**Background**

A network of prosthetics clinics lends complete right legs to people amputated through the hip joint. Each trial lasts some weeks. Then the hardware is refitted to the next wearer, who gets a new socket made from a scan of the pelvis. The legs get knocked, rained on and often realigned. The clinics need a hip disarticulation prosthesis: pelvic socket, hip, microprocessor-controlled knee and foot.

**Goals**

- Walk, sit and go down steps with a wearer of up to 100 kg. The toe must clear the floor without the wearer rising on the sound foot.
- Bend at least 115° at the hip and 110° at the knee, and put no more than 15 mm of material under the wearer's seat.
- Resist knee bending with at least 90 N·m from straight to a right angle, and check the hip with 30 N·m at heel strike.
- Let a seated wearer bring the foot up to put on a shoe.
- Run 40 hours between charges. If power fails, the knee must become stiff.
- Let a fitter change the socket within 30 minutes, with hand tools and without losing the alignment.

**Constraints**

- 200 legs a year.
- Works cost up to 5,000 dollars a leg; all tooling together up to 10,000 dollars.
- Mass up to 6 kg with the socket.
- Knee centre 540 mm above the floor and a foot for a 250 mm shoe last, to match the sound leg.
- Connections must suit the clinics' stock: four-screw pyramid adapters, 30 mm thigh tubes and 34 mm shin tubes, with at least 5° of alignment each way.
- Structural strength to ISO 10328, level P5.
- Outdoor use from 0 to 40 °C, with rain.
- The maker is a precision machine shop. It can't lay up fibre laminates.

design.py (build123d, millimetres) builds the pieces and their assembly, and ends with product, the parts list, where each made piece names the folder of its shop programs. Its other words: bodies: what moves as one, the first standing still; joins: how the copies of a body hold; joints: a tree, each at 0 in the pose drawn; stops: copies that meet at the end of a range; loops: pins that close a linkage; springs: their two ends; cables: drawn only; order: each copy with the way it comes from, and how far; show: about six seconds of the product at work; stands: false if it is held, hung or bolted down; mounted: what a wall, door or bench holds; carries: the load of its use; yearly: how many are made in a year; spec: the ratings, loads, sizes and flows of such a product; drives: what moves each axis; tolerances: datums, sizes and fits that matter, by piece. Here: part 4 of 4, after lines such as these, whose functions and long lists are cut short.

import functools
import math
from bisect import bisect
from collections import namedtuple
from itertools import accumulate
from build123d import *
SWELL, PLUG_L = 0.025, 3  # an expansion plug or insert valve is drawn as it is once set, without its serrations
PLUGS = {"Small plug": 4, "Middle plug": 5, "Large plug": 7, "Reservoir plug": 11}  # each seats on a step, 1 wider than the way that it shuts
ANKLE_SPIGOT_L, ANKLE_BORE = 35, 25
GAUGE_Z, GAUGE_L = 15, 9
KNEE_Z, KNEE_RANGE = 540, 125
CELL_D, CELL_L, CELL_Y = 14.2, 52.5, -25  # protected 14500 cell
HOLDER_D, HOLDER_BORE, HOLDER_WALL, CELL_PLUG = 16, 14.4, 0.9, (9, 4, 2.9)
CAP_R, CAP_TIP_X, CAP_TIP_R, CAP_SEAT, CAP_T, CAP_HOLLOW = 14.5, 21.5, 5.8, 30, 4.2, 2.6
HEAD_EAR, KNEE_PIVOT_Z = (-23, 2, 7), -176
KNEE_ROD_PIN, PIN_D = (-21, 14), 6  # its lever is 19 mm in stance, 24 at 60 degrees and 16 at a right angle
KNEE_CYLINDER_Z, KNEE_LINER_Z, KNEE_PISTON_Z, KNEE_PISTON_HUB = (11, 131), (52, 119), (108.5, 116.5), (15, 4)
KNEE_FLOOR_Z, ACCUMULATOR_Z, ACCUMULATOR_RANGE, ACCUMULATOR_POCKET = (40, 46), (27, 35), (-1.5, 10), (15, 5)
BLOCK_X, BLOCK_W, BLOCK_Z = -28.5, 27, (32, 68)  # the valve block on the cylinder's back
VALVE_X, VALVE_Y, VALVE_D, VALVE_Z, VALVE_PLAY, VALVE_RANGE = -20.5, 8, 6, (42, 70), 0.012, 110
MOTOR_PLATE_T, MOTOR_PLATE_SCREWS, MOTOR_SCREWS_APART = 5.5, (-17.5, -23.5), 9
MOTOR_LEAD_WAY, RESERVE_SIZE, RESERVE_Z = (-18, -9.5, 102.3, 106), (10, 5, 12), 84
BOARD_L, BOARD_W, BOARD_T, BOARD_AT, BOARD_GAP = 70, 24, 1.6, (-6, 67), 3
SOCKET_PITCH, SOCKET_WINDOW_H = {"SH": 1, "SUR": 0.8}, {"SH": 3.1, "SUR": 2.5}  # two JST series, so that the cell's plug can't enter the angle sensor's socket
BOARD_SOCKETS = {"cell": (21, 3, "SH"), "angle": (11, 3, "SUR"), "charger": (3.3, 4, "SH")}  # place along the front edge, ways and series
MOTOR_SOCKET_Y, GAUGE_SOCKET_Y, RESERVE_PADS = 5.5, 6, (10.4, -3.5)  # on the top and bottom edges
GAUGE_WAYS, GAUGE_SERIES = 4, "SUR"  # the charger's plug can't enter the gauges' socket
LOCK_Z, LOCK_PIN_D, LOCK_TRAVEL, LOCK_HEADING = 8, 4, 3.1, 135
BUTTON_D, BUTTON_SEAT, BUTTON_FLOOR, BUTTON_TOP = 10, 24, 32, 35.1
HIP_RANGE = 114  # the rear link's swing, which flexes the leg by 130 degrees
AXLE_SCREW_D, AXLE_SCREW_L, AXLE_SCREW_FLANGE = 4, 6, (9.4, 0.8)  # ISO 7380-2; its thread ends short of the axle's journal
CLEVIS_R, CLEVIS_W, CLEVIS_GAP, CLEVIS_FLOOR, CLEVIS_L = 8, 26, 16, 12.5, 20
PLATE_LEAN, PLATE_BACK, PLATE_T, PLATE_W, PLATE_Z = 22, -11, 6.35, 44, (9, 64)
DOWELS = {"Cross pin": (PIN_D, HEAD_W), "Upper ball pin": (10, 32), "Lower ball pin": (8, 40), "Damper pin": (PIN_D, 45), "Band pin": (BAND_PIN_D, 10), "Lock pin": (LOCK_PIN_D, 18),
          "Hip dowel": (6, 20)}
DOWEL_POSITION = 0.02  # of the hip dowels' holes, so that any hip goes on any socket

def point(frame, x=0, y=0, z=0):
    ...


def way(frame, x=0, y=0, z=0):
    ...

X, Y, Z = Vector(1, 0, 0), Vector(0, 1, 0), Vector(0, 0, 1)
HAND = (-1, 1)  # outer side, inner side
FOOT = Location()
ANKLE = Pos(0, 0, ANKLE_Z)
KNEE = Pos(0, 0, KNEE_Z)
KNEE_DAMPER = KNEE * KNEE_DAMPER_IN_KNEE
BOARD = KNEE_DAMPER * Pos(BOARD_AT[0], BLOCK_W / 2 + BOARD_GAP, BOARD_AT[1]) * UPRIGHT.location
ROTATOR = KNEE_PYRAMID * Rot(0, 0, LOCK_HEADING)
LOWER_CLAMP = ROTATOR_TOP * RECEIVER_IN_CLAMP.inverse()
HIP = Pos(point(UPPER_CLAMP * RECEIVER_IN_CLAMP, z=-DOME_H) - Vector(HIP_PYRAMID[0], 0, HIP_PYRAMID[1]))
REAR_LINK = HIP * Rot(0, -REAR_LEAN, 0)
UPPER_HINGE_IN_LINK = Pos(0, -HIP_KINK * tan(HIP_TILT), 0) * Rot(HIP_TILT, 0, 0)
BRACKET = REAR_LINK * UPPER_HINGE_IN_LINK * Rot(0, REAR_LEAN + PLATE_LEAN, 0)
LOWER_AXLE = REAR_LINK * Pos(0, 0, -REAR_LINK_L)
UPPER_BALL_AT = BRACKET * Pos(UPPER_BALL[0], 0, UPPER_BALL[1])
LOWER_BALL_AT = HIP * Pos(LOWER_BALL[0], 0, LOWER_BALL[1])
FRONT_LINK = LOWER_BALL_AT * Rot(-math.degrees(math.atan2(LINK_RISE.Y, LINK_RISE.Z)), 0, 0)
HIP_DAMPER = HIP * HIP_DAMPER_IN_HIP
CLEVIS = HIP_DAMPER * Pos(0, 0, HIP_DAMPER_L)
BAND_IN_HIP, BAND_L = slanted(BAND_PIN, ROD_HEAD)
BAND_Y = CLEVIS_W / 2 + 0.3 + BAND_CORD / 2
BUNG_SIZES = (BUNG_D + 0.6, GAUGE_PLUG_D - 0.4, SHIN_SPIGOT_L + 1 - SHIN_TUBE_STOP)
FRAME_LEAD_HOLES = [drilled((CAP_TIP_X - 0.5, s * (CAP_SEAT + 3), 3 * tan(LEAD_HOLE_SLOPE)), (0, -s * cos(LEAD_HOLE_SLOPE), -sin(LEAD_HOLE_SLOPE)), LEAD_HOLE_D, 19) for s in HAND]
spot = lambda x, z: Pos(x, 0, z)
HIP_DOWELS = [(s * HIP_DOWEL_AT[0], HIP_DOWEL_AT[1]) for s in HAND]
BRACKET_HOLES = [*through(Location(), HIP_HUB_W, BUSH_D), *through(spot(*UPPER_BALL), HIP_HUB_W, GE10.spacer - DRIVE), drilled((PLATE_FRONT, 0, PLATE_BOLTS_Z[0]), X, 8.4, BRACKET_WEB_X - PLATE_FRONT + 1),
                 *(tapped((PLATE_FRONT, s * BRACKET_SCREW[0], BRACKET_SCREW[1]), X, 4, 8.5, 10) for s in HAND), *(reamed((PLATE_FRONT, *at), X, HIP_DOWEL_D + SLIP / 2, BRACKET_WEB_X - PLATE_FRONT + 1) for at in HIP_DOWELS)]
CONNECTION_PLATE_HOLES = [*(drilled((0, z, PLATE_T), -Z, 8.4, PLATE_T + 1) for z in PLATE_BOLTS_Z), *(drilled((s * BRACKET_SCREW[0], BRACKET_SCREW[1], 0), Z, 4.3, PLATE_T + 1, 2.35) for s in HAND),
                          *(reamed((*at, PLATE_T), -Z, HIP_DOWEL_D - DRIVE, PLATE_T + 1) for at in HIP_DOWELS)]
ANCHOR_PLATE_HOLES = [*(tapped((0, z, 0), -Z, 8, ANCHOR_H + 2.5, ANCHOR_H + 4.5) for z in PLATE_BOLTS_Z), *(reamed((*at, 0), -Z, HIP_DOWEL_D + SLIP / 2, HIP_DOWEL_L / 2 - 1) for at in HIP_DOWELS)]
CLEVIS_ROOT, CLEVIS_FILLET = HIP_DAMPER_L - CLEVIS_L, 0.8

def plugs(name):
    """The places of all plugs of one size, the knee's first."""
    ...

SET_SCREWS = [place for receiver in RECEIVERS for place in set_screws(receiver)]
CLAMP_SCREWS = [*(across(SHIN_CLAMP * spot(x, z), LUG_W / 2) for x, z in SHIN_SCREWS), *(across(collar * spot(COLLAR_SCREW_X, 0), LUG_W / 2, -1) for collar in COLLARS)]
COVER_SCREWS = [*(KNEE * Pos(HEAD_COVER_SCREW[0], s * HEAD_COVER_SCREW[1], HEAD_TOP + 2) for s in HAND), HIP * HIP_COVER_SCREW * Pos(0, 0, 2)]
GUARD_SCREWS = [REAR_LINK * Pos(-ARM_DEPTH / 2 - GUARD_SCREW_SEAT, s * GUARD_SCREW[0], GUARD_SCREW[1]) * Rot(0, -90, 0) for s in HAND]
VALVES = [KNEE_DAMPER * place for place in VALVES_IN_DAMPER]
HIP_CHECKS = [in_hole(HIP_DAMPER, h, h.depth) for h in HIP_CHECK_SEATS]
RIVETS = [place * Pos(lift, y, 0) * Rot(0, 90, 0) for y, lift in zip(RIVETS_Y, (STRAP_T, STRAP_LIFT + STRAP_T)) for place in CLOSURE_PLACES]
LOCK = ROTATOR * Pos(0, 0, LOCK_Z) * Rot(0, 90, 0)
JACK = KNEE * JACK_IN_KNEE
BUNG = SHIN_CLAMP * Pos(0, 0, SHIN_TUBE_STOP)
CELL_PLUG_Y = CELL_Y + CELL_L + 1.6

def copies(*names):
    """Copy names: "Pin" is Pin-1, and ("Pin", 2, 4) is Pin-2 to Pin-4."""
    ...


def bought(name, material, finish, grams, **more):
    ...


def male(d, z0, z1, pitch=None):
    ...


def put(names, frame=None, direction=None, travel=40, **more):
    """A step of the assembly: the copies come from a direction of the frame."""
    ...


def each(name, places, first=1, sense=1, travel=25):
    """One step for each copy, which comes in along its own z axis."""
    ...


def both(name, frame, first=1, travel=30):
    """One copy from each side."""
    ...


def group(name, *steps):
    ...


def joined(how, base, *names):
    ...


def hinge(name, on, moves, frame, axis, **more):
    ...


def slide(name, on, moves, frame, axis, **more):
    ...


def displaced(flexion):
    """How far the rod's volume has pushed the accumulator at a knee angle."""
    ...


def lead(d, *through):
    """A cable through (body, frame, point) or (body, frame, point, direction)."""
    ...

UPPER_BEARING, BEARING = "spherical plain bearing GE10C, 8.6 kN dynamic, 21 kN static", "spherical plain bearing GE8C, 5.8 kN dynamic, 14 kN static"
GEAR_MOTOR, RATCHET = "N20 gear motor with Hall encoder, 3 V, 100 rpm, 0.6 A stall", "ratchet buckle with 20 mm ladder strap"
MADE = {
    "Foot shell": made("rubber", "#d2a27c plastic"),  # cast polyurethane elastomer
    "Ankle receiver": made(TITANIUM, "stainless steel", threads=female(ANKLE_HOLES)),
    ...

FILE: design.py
STANDARD = {
    "Set screw": "ISO4026 M8x14", "Clamp screw": "ISO4762 M5x16", "Cover screw": "ISO7380 M3x8", "Guard screw": "ISO7380 M3x10",
    "Motor screw": "ISO4762 M1.6x3", "Motor plate screw": "ISO4762 M2.5x10", "Motor cover screw": "ISO7380 M2.5x6", "Board screw": "ISO7380 M2.5x6",
    "Bracket screw": "ISO10642 M4x14", "Lower hip bolt": "ISO7380 M8x30", "Upper hip bolt": "ISO4762 M8x20", "Rivet": "RIVET 4x5", "Magnet": "MAGNET 6x3",
    "Gland ring": "ORING 21x1.5", "Accumulator ring": "ORING 17x1.5", "Valve ring": "ORING 4x1", "Sleeve ring": "ORING 17x1.5", "Hip rod ring": "ORING 8x1.5", "Waist ring": "ORING 18x1", "Throttle ring": "ORING 4x1",
}
BRIGHT = ("Cover screw", "Guard screw", "Clamp screw", "Lower hip bolt", "Upper hip bolt")
UNITS = {
    "Carbon foot": bought("carbon foot with pyramid, right, for a 250 mm last and 100 kg, proved to ISO 10328 P5", "carbon fibre", "black plastic", 500),
    "Strain gauge": bought("foil strain gauge half bridge, 1 kOhm, with its covering", "polyimide foil", "#b8742c plastic", 0.1),
    "Gauge plug": bought("sealed in-line plug and socket, 4 poles, keyed, 7 mm", "PA6", "black plastic", 2),
    "Knee bush": bought("flanged composite bush 20 x 23 x 11.5, flange 30", "bronze with PTFE lining", "bronze", 12),
    "Angle sensor": bought("Hall angle sensor module AS5600, 3.3 V, analogue output, programmed to low-power mode LPM1", "FR4", "green plastic", 0.5),
    "Charging socket": bought("sealed push-pull socket, 4 poles, 8 mm, 30 V 2 A", "PA6-GF30", "black plastic", 1.5),
    "Socket cap": bought("dust cap with pull tab for an 8 mm push-pull socket", "rubber", "#b3222c plastic", 0.4),
    "Cell": bought("shrink-wrapped lithium-ion pack 14500, 3.7 V 1000 mAh, with protection board, thermistor and leads", "PVC sleeve", "blue plastic", 22),
    "Cell plug": bought("in-line plug and socket, 3 poles, keyed, 1 mm pitch, 1 A", "PA6", "white plastic", 0.15),
    "Reserve capacitor": bought("supercapacitor 0.22 F 5.5 V, 1 Ohm, 10 x 5 x 12", "PVC sleeve", "blue plastic", 1.1),
    "Rod seal": bought("hydraulic rod seal 8 x 14 x 4, polyurethane u-cup, 400 bar", "polyurethane rubber", "#2f6fb5 plastic", 0.4),
    "Knee piston seal": bought("piston seal 20 x 15.1 x 2.2, PTFE ring on a nitrile O-ring, 400 bar", "rubber NBR", "#6d5a3c plastic", 0.4),
    "Hip piston seal": bought("piston seal 16 x 11.1 x 2.2, PTFE ring on a nitrile O-ring, 400 bar", "rubber NBR", "#6d5a3c plastic", 0.3),
    "Back-up ring": bought("back-up ring 8 x 10.5 x 1, 90 Shore A", "rubber NBR", "black rubber", 0.05),
    "Plain bush": bought("polymer plain bush 6 x 8 x 10, bore F10 when fitted, 150 MPa", "PEEK compound", "black plastic", 0.3),
    "Flanged bush": bought("flanged composite bush 8 x 10 x 7.5, flange 15", "steel with PTFE lining", "tin-plated steel", 2.3),
    "Axle screw": bought(f"flanged button head screw M{AXLE_SCREW_D} x {AXLE_SCREW_L}, ISO 7380-2, set with threadlocker", "stainless steel", "stainless steel", 1.2, threads=[male(AXLE_SCREW_D, 0, -AXLE_SCREW_L)]),
    "Knee check valve": bought("expansion insert check valve 6 x 8, 280 bar", "stainless steel", "stainless steel", 1.3),
    "Relief valve": bought("expansion insert relief valve 6 x 8, opens at 220 bar", "stainless steel", "stainless steel", 1.3),
    "Hip check valve": bought("expansion insert check valve 4 x 4, 280 bar", "stainless steel", "stainless steel", 0.3),
    **{name: bought(f"expansion sealing plug {d} x {PLUG_L}, 350 bar", "stainless steel", "stainless steel", round(d * d * PLUG_L * 0.0062, 1)) for name, d in PLUGS.items()},
    "Valve motor": bought(GEAR_MOTOR, "steel", "zinc steel", 10.5, threads=[{"male": False, "d": 1.6, "pitch": 0.35, "from": [s * MOTOR_SCREWS_APART / 2, 0, 0], "to": [s * MOTOR_SCREWS_APART / 2, 0, -2.2]} for s in HAND]),
    "Motor shaft": bought(GEAR_MOTOR, "steel", "steel", 0.7),
    "Upper ball race": bought(UPPER_BEARING, "bearing steel", "steel", 5),
    "Upper ball": bought(UPPER_BEARING, "bearing steel", "chrome", 7),
    "Ball race": bought(BEARING, "bearing steel", "steel", 3),
    "Ball": bought(BEARING, "bearing steel", "chrome", 4),
    "Swing band": bought("polyurethane round belt 3 mm, endless, 150 long", "polyurethane rubber", "#7f93a8 plastic", 1.3),
    "Buckle": bought(RATCHET, "PA6-GF30", "black plastic", 14),
    "Ladder strap": bought(RATCHET, "PA6", "black plastic", 4),
    **{name: bought(f"hardened dowel pin {d} m6 x {length}, steel, ISO 8734", "hardened steel", "steel", round(d * d * length * 0.0062, 1)) for name, (d, length) in DOWELS.items()},
}

FOOT_STEPS = group(
    "foot", put("Carbon foot-1"), put("Foot shell-1", FOOT, X - Z, 160))
SHIN_STEPS = group("shin tube", put("Ankle receiver-1"), put(copies(("Strain gauge", 1, 2)), ANKLE, Z), put("Shin tube-1", ANKLE, Z))
KNEE_DAMPER_STEPS = [
    group("knee piston", put("Knee piston-1"), put("Knee piston seal-1", KNEE_DAMPER, Z)),
    group("knee gland", put("Knee gland-1"), put("Gland ring-1", KNEE_DAMPER, -Z), put("Rod seal-1", KNEE_DAMPER, -Z), put("Rod guide-1", KNEE_DAMPER, -Z)),
    group("rod eye", put("Rod eye-1"), put("Plain bush-1", KNEE, Y)),
    group("knee rod", put("Knee rod-1"), put("@rod eye", KNEE_DAMPER, Z), put("@knee gland", KNEE_DAMPER, -Z), put("@knee piston", KNEE_DAMPER, -Z)),
    group("accumulator", put("Accumulator piston-1"), put("Accumulator ring-1", KNEE_DAMPER, Z)),
    *(group(f"valve {k}", put(f"Knee valve-{k}"), put(f"Valve ring-{k}", KNEE_DAMPER, -Z)) for k in (1, 2)),
    group("servos", put("Motor plate-1"), *(put(copies(("Valve motor", k), ("Motor shaft", k)), KNEE_DAMPER, Z) for k in (1, 2)), put(copies(("Motor screw", 1, 4)), KNEE_DAMPER, -Z)),
    group("knee foot", put("Damper foot-1"), *both("Flanged bush", KNEE_DAMPER)),
    group("knee damper", put("Knee cylinder-1"), put(copies("Relief valve", "Knee check valve"), KNEE_DAMPER, Z, 95), put("Knee check valve-2", KNEE_DAMPER, -Z, 45), *each("Small plug", plugs("Small plug")[:5], sense=-1),
          put("Large plug-1", KNEE_DAMPER, -Z), put("@accumulator", KNEE_DAMPER, -Z), put("Accumulator spring-1", KNEE_DAMPER, -Z), put("@knee foot", KNEE_DAMPER, -Z), put("Knee liner-1", KNEE_DAMPER, Z, 85),
          put("Extension spring-1", KNEE_DAMPER, Z, 90), put("@knee rod", KNEE_DAMPER, Z), put("@valve 1", KNEE_DAMPER, Z, 35), put("@valve 2", KNEE_DAMPER, Z, 35), put("@servos", KNEE_DAMPER, Z, 70),
          put(copies(("Motor plate screw", 1, 2)), KNEE_DAMPER, Z, 60), put("Reserve capacitor-1", KNEE_DAMPER, -X), put("Motor cover-1", KNEE_DAMPER, Z, 75), put("Motor cover screw-1", KNEE, -Y),
          put("Board tray-1", KNEE, Y), put(copies(("Board screw", 1, 2)), KNEE, Y), put("Knee board-1", KNEE, Y), put("Board lid-1", KNEE, Y))]
KNEE_STEPS = [
    group("outer cap", put("Axle cap-1"), put("Angle sensor-1", KNEE, Y)),
    group("knee axle", put("Knee axle-1"), put("Magnet holder-1", KNEE, -Y), put("Magnet-1", KNEE, -Y)),
    group("shin clamp", put("Shin clamp-1"), put("Shin bung-1", KNEE, Z), put("Gauge plug-1", KNEE, -Z, 75)),
    group("knee", put("Knee frame-1"), put("@shin clamp", KNEE, -Z, 50), put("Knee bumper-1", KNEE, Z), put("Knee bumper-2", KNEE, -X, 65),
          *(put(f"Knee bush-{k + 1}", path=[-Y * s * 15, Z * 40]) for k, s in enumerate(HAND)),
          put("@knee damper", path=[way(KNEE_DAMPER, x=x, z=z) for x, z in ((-3, 58), (-2, 3), (-2, 11), (0, 130))]), *both("Trunnion", KNEE),  # through the calf's opening, behind the cheeks
          put("Knee head-1", KNEE, Z, 60), put("@knee axle", KNEE, -Y, 70), put("Cross pin-1", KNEE, -Y),
          put("Cell holder-1", KNEE, Y, 70), put("Cell-1", KNEE, Y, 70), put("Cell grommet-1", KNEE, Y), put("Cell plug-1", KNEE, Y), put("@outer cap", KNEE, -Y), put("Axle cap-2", KNEE, Y))]
HEAD_COVER_STEPS = [put("Head cover-1", KNEE, X, 50), put(copies(("Cover screw", 1, 2)), KNEE, Z), put("Charging socket-1", JACK, Z), put("Socket cap-1", JACK, Z)]
ROTATOR_STEPS = group(
    "rotator", put("Rotator base-1"), put("Lock dog-1", KNEE, Z), put("Lock pin-1", LOCK, Z), put("Lock spring-1", LOCK, Z), put("Lock button-1", LOCK, Z), put("Rotator top-1", KNEE, Z), put("Rotator nut-1", KNEE, Z))
THIGH_STEPS = group(
    "thigh tube", put("Tube clamp-1"), put("Clamp collar-1", LOWER_CLAMP, Z), put("Thigh tube-1", LOWER_CLAMP, Z), put("Clamp collar-2", LOWER_CLAMP, Z), put("Tube clamp-2", LOWER_CLAMP, Z), *each("Clamp screw", CLAMP_SCREWS[2:], 3))
HIP_DAMPER_STEPS = [
    group("hip piston", put("Hip piston-1"), put("Hip piston seal-1", HIP_DAMPER, Z)),
    group("sleeve", put("Ported sleeve-1"), put("Waist ring-1", HIP_DAMPER, -Z), put("Sleeve ring-1", HIP_DAMPER, Z), put("Hip rod ring-1", HIP_DAMPER, Z), put("Back-up ring-1", HIP_DAMPER, Z)),
    group("hip rod", put("Hip rod-1"), put("Sleeve nut-1", HIP_DAMPER, -Z), put("@sleeve", HIP_DAMPER, -Z), put("@hip piston", HIP_DAMPER, -Z)),
    *(group(f"throttle {k}", put(f"Throttle-{k}"), put(f"Throttle ring-{k}", HIP_DAMPER, X)) for k in (1, 2)),
    group("front link", put("Front link-1"), put(copies("Upper ball race", "Upper ball"), FRONT_LINK, -Y), *(put(copies(("Ball race", k), ("Ball", k)), FRONT_LINK, -Y) for k in (1, 2))),
    group("hip damper", put("Hip cylinder-1"), *both("Plain bush", HIP, 2), *each("Hip check valve", HIP_CHECKS, sense=-1), put("Compensator-1", HIP, -Y), put("Reservoir plug-1", HIP, -Y),
          *each("Small plug", plugs("Small plug")[5:], 6, -1), *each("Middle plug", plugs("Middle plug"), sense=-1), put("Large plug-2", HIP_DAMPER, X),
          put("@hip rod", HIP_DAMPER, Z), put("@throttle 1", HIP_DAMPER, X), put("@throttle 2", HIP_DAMPER, X))]
HIP_STEPS = [
    group("plate", put("Connection plate-1"), put(copies(("Hip dowel", 1, 2)), BRACKET, X)),
    group("upper part", put("Hip bracket-1"), *both("Flanged bush", BRACKET, 3), put("Stop pad-1", FRONT_LINK, -Z), put("@plate", BRACKET, -X), put(copies(("Bracket screw", 1, 2)), BRACKET, -X)),
    group("rear link", put("Rear link-1"), put("Link guard-1", REAR_LINK, -X), *each("Guard screw", GUARD_SCREWS)),
    group("hip", put("Hip body-1"), *both("Flanged bush", HIP, 5), put("@hip damper", HIP_DAMPER * Rot(0, -30, 0), -Z, 110, turn={"at": point(HIP_DAMPER, CLEVIS_R, 0, CLEVIS_ROOT), "axis": -Y, "angle": 30}),  # its clevis goes in under the nose
          put("Damper pin-1", HIP, -Y, 50), put("@front link", HIP_DAMPER, Z), *both("Clevis spacer", HIP), put("Clevis pin-1", HIP, -Y), *both("Nose spacer", HIP), put("Lower ball pin-1", HIP, -Y, 50),
          put(copies(("Swing band", 1, 2)), in_place="threaded"), *both("Band pin", HIP), put("Hip cover-1", HIP, X), *each("Cover screw", COVER_SCREWS[2:], 3),
          put("@rear link", REAR_LINK, Z - X, 60), put("Hip axle-2", HIP, -Y, 55), *both("Axle screw", LOWER_AXLE, 3),
          put("@upper part", REAR_LINK * UPPER_HINGE_IN_LINK, Z, 60), *both("Ball spacer", BRACKET), put("Upper ball pin-1", BRACKET, -Y), put("Hip axle-1", BRACKET, -Y, 55), *both("Axle screw", BRACKET))]
SOCKET_STEPS = group(
    "socket", put("Socket frame-1"), put("Anchor plate-1", BRACKET, -X, 70), put(copies(("Buckle", 1, 2), ("Ladder strap", 1, 2)), HIP, X), *each("Rivet", RIVETS[:2]), put("Socket liner-1", HIP, Y, 200), *each("Rivet", RIVETS[2:], 3))

# Electrics. The cell gives 3.7 V and 1 A at most, through a resettable fuse; it is charged with 0.25 A from 5 V at the charging socket. A regulator makes 3.3 V and 30 mA at peak for the processor and the sensors.
#   switched sensor rail, 3.3 V and 14 mA of those, from a load switch: encoders and strain gauges. It wakes with the motor driver, for 2 ms at each 20 ms sample and while a valve moves
#   flexion and extension valve motors, limited to 0.45 A each: bridges A and B of the motor driver; their encoders: four inputs; each by a six-core lead to J4 and J5
#   reserve capacitor: on the motors' rail, by two wires to the pads of C10; if the cell fails, it turns the flexion valve to stance. At each start both valves are homed on their lugs
#   knee angle sensor, always on, in its low-power mode with a reading every 5 ms: an analogue input, by the lead from the outer axle cap to J2
#   strain gauges at the ankle: the bridge amplifier, by the slack leads in the shin tube, the plug in the shin clamp and its lead to J6
#   cell with its thermistor: by its plug and the lead from the inner axle cap to J1
#   charging socket: the charger, and the data line by which the fitter zeroes the gauges and sets the damping; by the only lead that crosses the knee, round the hub and through a hanging loop to J3
# Nothing drives the limb, so there is no brake output and no stop button.
def to_board(x, y, heading, height=1.5):
    """A lead's end, in the plug of a socket on the board."""
    return "knee damper", BOARD, (x, y, BOARD_T + height), heading


def from_cap(s):
    """From an axle cap's hollow through the slanted hole, into the frame."""
    hole = FRAME_LEAD_HOLES[s > 0]
    return [("shin", KNEE, (12, s * (CAP_SEAT + 1.75), 1.5), X), *(("shin", KNEE, hole.at + hole.along * run, hole.along) for run in (6, 20))]


def into_case(x, start):
    """From under the motor cover into the room over the board's top edge."""
    z = sum(MOTOR_LEAD_WAY[2:]) / 2
    return [("knee damper", KNEE_DAMPER, *start), ("knee damper", KNEE_DAMPER, (x, BLOCK_W / 2 + 1.5, z), Y)]


ENCODER_Z = BLOCK_Z[1] + MOTOR_PLATE_T + 27

CABLES = [
    lead(1.2, ("shin", KNEE, (-3, CELL_Y + CELL_L, 0), Y), ("shin", KNEE, (-3, CELL_PLUG_Y, 0), Y)),
    lead(1.4, ("shin", KNEE, (CELL_PLUG[0] / 2, CAP_SEAT + 1.6, 0), X), *from_cap(1), ("shin", KNEE, (17, 18, -30), -Z), ("shin", KNEE, (14, 20, -70), -Z), to_board(BOARD_SOCKETS["cell"][0], BOARD_W / 2, -Y)),
    lead(1.2, ("shin", KNEE, (7, -CAP_SEAT - 1.9, 1.5), X), *from_cap(-1), ("shin", KNEE, (26, -11, -30)), ("shin", KNEE, (26, 2, -52)), ("shin", KNEE, (16, 17, -82)), to_board(BOARD_SOCKETS["angle"][0], BOARD_W / 2, -Y, SOCKET_WINDOW_H["SUR"] / 2)),
    lead(1.4, ("knee head", JACK, (0, 0, -14), -Z), ("knee head", KNEE, (24, 0, 9.5), -X), ("knee head", KNEE, (18, 0, 3), -Z), ("shin", KNEE, (17.5, 0, -12), -Z), ("shin", KNEE, (21, -2, -70), -Z), ("shin", KNEE, (19, 0, -125), -Z),
         ("shin", KNEE, (17, 8, -136), Y), ("shin", KNEE, (14, 16, -122), Z), to_board(BOARD_SOCKETS["charger"][0], BOARD_W / 2, -Y)),
    *(lead(1.2, ("shin", ANKLE, (s * (ANKLE_BORE / 2 - 0.8), 0, GAUGE_Z + GAUGE_L), Z), ("shin", ANKLE, (s * 4, -9, 70), Z), ("shin", BUNG, (s * 4, -9, -50), Z), ("shin", BUNG, (s * 7, -4, -43), Y), ("shin", BUNG, (s * 9, 2, -55), -Z),
           ("shin", BUNG, (s * 9, 2, -105), -Z), ("shin", BUNG, (s * 6, 6, -112), Y - X * s), ("shin", BUNG, (s * 2, 9, -100), Z), ("shin", BUNG, (s * 0.7, 0, -20), Z)) for s in HAND),
    lead(1.2, ("shin", BUNG, (0, 0, BUNG_SIZES[2] + 0.6), Z), ("shin", BUNG, (6, 1, 10), X), ("shin", KNEE, (17, 5, KNEE_PIVOT_Z), Z), ("shin", KNEE, (9, 16, -160)), to_board(-BOARD_L / 2, GAUGE_SOCKET_Y, X, SOCKET_WINDOW_H[GAUGE_SERIES] / 2)),
    lead(1.2, *into_case(-16.3, ((VALVE_X + 4, 3 - VALVE_Y, ENCODER_Z), Z + Y)), to_board(BOARD_L / 2, -MOTOR_SOCKET_Y, -X)),
    lead(1.2, *into_case(-12.5, ((VALVE_X + 5, VALVE_Y, ENCODER_Z), Z + Y)), ("knee damper", BOARD, (BOARD_L / 2 + 4, 0, BOARD_T + 1.5), Y), to_board(BOARD_L / 2, MOTOR_SOCKET_Y, -X)),
    lead(1, *into_case(-14.5, ((VALVE_X + 3, -0.5, RESERVE_Z + RESERVE_SIZE[2]), Z)), ("knee damper", BOARD, (BOARD_L / 2 - 6, -10.9, BOARD_T + 3), -X), ("knee damper", BOARD, (*RESERVE_PADS, BOARD_T), -X - Z)),
]

VALVE_JOINTS = ("flexion valve", "extension valve")

product = {
    "name": "Hip disarticulation leg prosthesis",
    "yearly": 200,
    "pieces": {**{name: {"folder": name.lower().replace(" ", "_"), **entry} for name, entry in MADE.items()}, **{name: {"bought": size, **({"finish": "stainless steel"} if name in BRIGHT else {})} for name, size in STANDARD.items()}, **UNITS},
    "bodies": {
        "pelvis": copies("Socket frame", "Socket liner", ("Buckle", 1, 2), ("Ladder strap", 1, 2), ("Rivet", 1, 4), "Anchor plate", "Connection plate", ("Hip dowel", 1, 2), "Lower hip bolt", "Upper hip bolt", ("Bracket screw", 1, 2),
                         "Hip bracket", "Stop pad", ("Flanged bush", 3, 4), "Upper ball pin", "Upper ball", ("Ball spacer", 1, 2)),
        "rear link": copies("Rear link", "Link guard", ("Guard screw", 1, 2), ("Hip axle", 1, 2), ("Axle screw", 1, 4)),
        "front link": copies("Front link", "Upper ball race", ("Ball race", 1, 2)),
        "thigh": copies("Hip body", "Hip cover", ("Cover screw", 3), ("Flanged bush", 5, 6), "Lower ball pin", "Ball", ("Nose spacer", 1, 2), "Damper pin", ("Band pin", 1, 2), ("Swing band", 1, 2),
                        ("Tube clamp", 1, 2), ("Clamp collar", 1, 2), ("Clamp screw", 3, 4), "Thigh tube", ("Set screw", 9, 16), "Rotator top"),
        "hip damper": copies("Hip cylinder", ("Plain bush", 2, 3), "Ported sleeve", "Sleeve nut", "Sleeve ring", "Waist ring", "Hip rod ring", "Back-up ring", "Compensator", ("Throttle", 1, 2), ("Throttle ring", 1, 2),
                             ("Hip check valve", 1, 3), ("Small plug", 6, 8), ("Middle plug", 1, 3), ("Large plug", 2), "Reservoir plug"),
        "hip piston": copies("Hip piston", "Hip piston seal", "Hip rod", "Clevis pin", ("Ball", 2), ("Clevis spacer", 1, 2)),
        "knee head": copies("Rotator base", "Rotator nut", "Lock spring", ("Set screw", 5, 8), "Knee head", "Head cover", ("Cover screw", 1, 2), "Charging socket", "Socket cap", "Knee axle", "Magnet holder", "Magnet", "Cross pin"),
        "lock": copies("Lock pin", "Lock dog", "Lock button"),
        "shin": copies("Knee frame", ("Knee bush", 1, 2), ("Axle cap", 1, 2), "Angle sensor", "Cell holder", "Cell", "Cell grommet", "Cell plug", ("Knee bumper", 1, 2), ("Trunnion", 1, 2), "Shin clamp", "Shin bung", "Gauge plug",
                       ("Clamp screw", 1, 2), "Shin tube", "Ankle receiver", ("Strain gauge", 1, 2), ("Set screw", 1, 4), "Carbon foot", "Foot shell"),
        "knee damper": copies("Knee cylinder", "Knee liner", "Knee gland", "Gland ring", "Rod seal", "Rod guide", "Extension spring", "Accumulator spring", "Damper foot", ("Flanged bush", 1, 2), ("Knee check valve", 1, 2), "Relief valve",
                              ("Small plug", 1, 5), "Large plug", "Motor plate", ("Valve motor", 1, 2), ("Motor screw", 1, 4), ("Motor plate screw", 1, 2), "Reserve capacitor", "Motor cover", "Motor cover screw",
                              "Board tray", ("Board screw", 1, 2), "Knee board", "Board lid"),
        "knee piston": copies("Knee piston", "Knee piston seal", "Knee rod", "Rod eye", "Plain bush"),
        "accumulator": copies("Accumulator piston", "Accumulator ring"),
        "flexion valve": copies("Knee valve", "Valve ring", "Motor shaft"),
        "extension valve": copies(("Knee valve", 2), ("Valve ring", 2), ("Motor shaft", 2)),
    },
    "joins": [  # all screws, nuts and studs but the throttles and the sleeve nut are set with threadlocker
        *joined("glue", "Ankle receiver-1", "Shin tube", ("Strain gauge", 1, 2)),
        *joined("clamp", "Shin clamp-1", "Shin tube"), *joined("press", "Shin bung-1", "Shin clamp", "Gauge plug"),
        *joined("glue", "Knee frame-1", ("Axle cap", 1, 2)),  # sealing tape, which peels off for service
        *joined("glue", "Knee frame-1", "Shin clamp", ("Knee bumper", 1, 2), "Cell holder"), *joined("press", "Knee frame-1", ("Knee bush", 1, 2)), *joined("glue", "Axle cap-1", "Angle sensor"),
        *joined("press", "Knee head-1", "Knee axle", "Cross pin"), *joined("press", "Cell grommet-1", "Cell holder", "Cell plug"), *joined("glue", "Magnet holder-1", "Knee axle", "Magnet"),
        *joined("glue", "Head cover-1", "Charging socket"), *joined("press", "Charging socket-1", "Socket cap"), *joined("glue", "Valve motor-1", "Reserve capacitor"),
        *joined("glue", "Board tray-1", "Board lid"),  # with the sealant that also shuts the ways of its leads
        *joined("press", "Knee cylinder-1", ("Knee check valve", 1, 2), "Relief valve", ("Small plug", 1, 5), "Large plug"),  # they slide in to their steps and are spread by a pin
        *joined("press", "Hip cylinder-1", ("Hip check valve", 1, 3), ("Small plug", 6, 8), ("Middle plug", 1, 3), ("Large plug", 2), "Reservoir plug"),
        *joined("press", "Damper foot-1", ("Flanged bush", 1, 2)), *joined("press", "Rod eye-1", "Plain bush"), *joined("press", "Knee gland-1", "Rod guide"), *joined("press", "Lock pin-1", "Lock dog", "Lock button"),
        *(join for k in (1, 2) for join in joined("clamp", f"Tube clamp-{k}", "Thigh tube", ("Clamp collar", k))),
        *joined("press", "Hip body-1", ("Flanged bush", 5, 6), ("Nose spacer", 1, 2), "Damper pin", ("Band pin", 1, 2)), *joined("press", "Lower ball pin-1", ("Nose spacer", 1, 2)),
        *joined("press", "Front link-1", "Upper ball race", ("Ball race", 1, 2)), *joined("press", "Hip rod-1", ("Clevis spacer", 1, 2)), *joined("press", "Clevis pin-1", ("Clevis spacer", 1, 2)),
        *joined("press", "Hip cylinder-1", ("Plain bush", 2, 3)), *joined("press", "Rear link-1", ("Hip axle", 1, 2)), *joined("press", "Hip bracket-1", ("Flanged bush", 3, 4), ("Ball spacer", 1, 2)),
        *joined("press", "Upper ball pin-1", ("Ball spacer", 1, 2)), *joined("press", "Connection plate-1", ("Hip dowel", 1, 2)), *joined("glue", "Hip bracket-1", "Stop pad"), *joined("glue", "Socket frame-1", "Anchor plate", "Socket liner"),
    ],
    "joints": [  # the four pyramids, the tubes, the buckles and the hip damper's settings stand as the fitter has clamped them, and the bought foot, which springs in itself, has no joint
        hinge("hip", "pelvis", "rear link", BRACKET, -Y, range=[0, HIP_RANGE], holds_by="load"),
        hinge("hip lower hinge", "rear link", "thigh", LOWER_AXLE, -Y),
        {**hinge("hip lower ball", "thigh", "front link", LOWER_BALL_AT, -Y), "type": "ball"},
        hinge("hip damper pivot", "thigh", "hip damper", HIP_DAMPER, Y),
        slide("hip damper stroke", "hip damper", "hip piston", HIP_DAMPER, -Z),
        hinge("rotator", "thigh", "knee head", ROTATOR, Z, after={"rotator lock": LOCK_TRAVEL}, holds_by=["Lock dog-1", "Rotator top-1"]),
        slide("rotator lock", "knee head", "lock", LOCK, -Z, range=[0, LOCK_TRAVEL]),
        hinge("knee", "knee head", "shin", KNEE, Y, range=[0, KNEE_RANGE], holds_by="load"),
        hinge("knee damper pivot", "shin", "knee damper", KNEE_DAMPER, Y),
        slide("knee damper stroke", "knee damper", "knee piston", KNEE_DAMPER, -Z),
        slide("accumulator", "knee damper", "accumulator", KNEE_DAMPER * Pos(0, 0, ACCUMULATOR_Z[0]), -Z, range=list(ACCUMULATOR_RANGE), holds_by="load"),
        *(hinge(name, "knee damper", name, place, Z, range=[0, VALVE_RANGE]) for name, place in zip(VALVE_JOINTS, VALVES)),
    ],
    "loops": [
        {"type": "ball", "between": ["front link", "pelvis"], "at": point(UPPER_BALL_AT), "axis": way(BRACKET, y=1)},
        {"type": "ball", "between": ["hip piston", "front link"], "at": point(CLEVIS), "axis": Y},
        {"between": ["knee piston", "knee head"], "at": point(KNEE * spot(*KNEE_ROD_PIN)), "axis": Y},
    ],
    "stops": [
        {"joint": "hip", "at": 0, "between": ["Front link-1", "Stop pad-1"]}, {"joint": "hip", "at": HIP_RANGE, "between": ["Rear link-1", "Hip body-1"]},
        {"joint": "knee", "at": 0, "between": ["Knee head-1", "Knee bumper-1"]}, {"joint": "knee", "at": KNEE_RANGE, "between": ["Knee head-1", "Knee bumper-2"]},
        *({"joint": name, "at": at, "between": [f"Knee valve-{k}", "Motor plate-1"]} for k, name in enumerate(VALVE_JOINTS, 1) for at in (0, VALVE_RANGE)),
        *({"joint": "accumulator", "at": at, "between": ["Accumulator piston-1", end]} for at, end in zip(ACCUMULATOR_RANGE, ("Knee cylinder-1", "Damper foot-1"))),
        {"joint": "rotator lock", "at": 0, "between": ["Lock dog-1", "Rotator top-1"]}, {"joint": "rotator lock", "at": LOCK_TRAVEL, "between": ["Lock button-1", "Rotator base-1"]},
    ],
    "springs": [
        *({"copy": f"Swing band-{k + 1}", "from": ["thigh", point(HIP * BAND_IN_HIP, y=s * BAND_Y)], "to": ["hip piston", point(CLEVIS, y=s * BAND_Y)]} for k, s in enumerate(HAND)),
        {"copy": "Extension spring-1", "from": ["knee damper", point(KNEE_DAMPER, z=KNEE_FLOOR_Z[1])], "to": ["knee piston", point(KNEE_DAMPER, z=KNEE_PISTON_Z[0])]},
        {"copy": "Accumulator spring-1", "from": ["knee damper", point(KNEE_DAMPER, z=KNEE_CYLINDER_Z[0])], "to": ["accumulator", point(KNEE_DAMPER, z=ACCUMULATOR_Z[0] + ACCUMULATOR_POCKET[1])]},
        {"copy": "Lock spring-1", "from": ["knee head", point(LOCK, z=BUTTON_SEAT)], "to": ["lock", point(LOCK, z=BUTTON_FLOOR)]},
    ],
    "drives": [{"joint": name, "by": copies(("Valve motor", k), ("Motor shaft", k)), "rated": 0.03, "peak": 0.065, "speed": 600} for k, name in enumerate(VALVE_JOINTS, 1)],
    "cables": CABLES,
    "order": [
        FOOT_STEPS, SHIN_STEPS, *KNEE_DAMPER_STEPS, *KNEE_STEPS, ROTATOR_STEPS, THIGH_STEPS, *HIP_DAMPER_STEPS, *HIP_STEPS, SOCKET_STEPS,
        put("@foot"), put("@shin tube", FOOT, Z), *each("Set screw", SET_SCREWS[:4]), put("@knee", FOOT, Z, 80), *each("Clamp screw", CLAMP_SCREWS[:2]), put("@rotator", FOOT, Z), *each("Set screw", SET_SCREWS[4:8], 5), *HEAD_COVER_STEPS,
        put("@thigh tube", FOOT, Z), *each("Set screw", SET_SCREWS[8:12], 9), put("@hip", FOOT, Z), *each("Set screw", SET_SCREWS[12:], 13), put("@socket", BRACKET, -X), put(copies("Lower hip bolt", "Upper hip bolt"), BRACKET, X, 50),
    ],
    "show": [
        {"move": {"hip": 30, "knee": 15, "accumulator": displaced(15)}, "seconds": 0.4},  # the bands start the swing
        {"move": {"hip": 38, "knee": 60, "accumulator": displaced(60), "extension valve": 45}, "seconds": 0.5},  # the toe clears the floor
        {"move": {"hip": 40, "knee": 0, "accumulator": 0, "flexion valve": 70}, "seconds": 0.6},  # ready for heel strike
        {"move": {"hip": 0, "knee": 0, "flexion valve": 0, "extension valve": 0}, "seconds": 1},  # stance
        {"move": {"hip": 44, "knee": 25, "accumulator": displaced(25)}, "seconds": 0.5},
        {"move": {"hip": 88, "knee": 90, "accumulator": displaced(90)}, "seconds": 0.8},  # sitting
        {"move": {"rotator lock": LOCK_TRAVEL}, "seconds": 0.2},
        {"move": {"rotator": -70}, "seconds": 0.7},  # the foot is turned up to put on a shoe
        {"move": {"rotator": 0}, "seconds": 0.6},
        {"move": {"rotator lock": 0}, "seconds": 0.2},
        {"move": {"hip": 44, "knee": 25, "accumulator": displaced(25)}, "seconds": 0.6},
        {"move": {"hip": 0, "knee": 0, "accumulator": 0}, "seconds": 0.5},
    ],
    "tolerances": {name: {"features": [{"at": h.at + h.along * PLATE_T / 2, "position": DOWEL_POSITION} for h in holes[-len(HIP_DOWELS) :]]}
                   for name, holes in (("Hip bracket", BRACKET_HOLES), ("Connection plate", CONNECTION_PLATE_HOLES), ("Anchor plate", ANCHOR_PLATE_HOLES))},
    "carries": [{"on": ["Foot shell-1"], "newtons": 1000, "way": Vector(-0.1, 0, 1).normalized()}],  # the floor's push on a wearer of 100 kg
    "stands": False,
    "mounted": ["Socket frame-1", "Socket liner-1"],
    "spec": {
        "grams": 5200,
        "volts": 3.7,
        "run_hours": 40,
        "loads": [{"in": "Knee cylinder-1", "bar": 250}, {"in": "Hip cylinder-1", "bar": 250}],  # the knee brakes 110 N m and more up to a right angle, the hip 35 N m at heel strike
    },
}
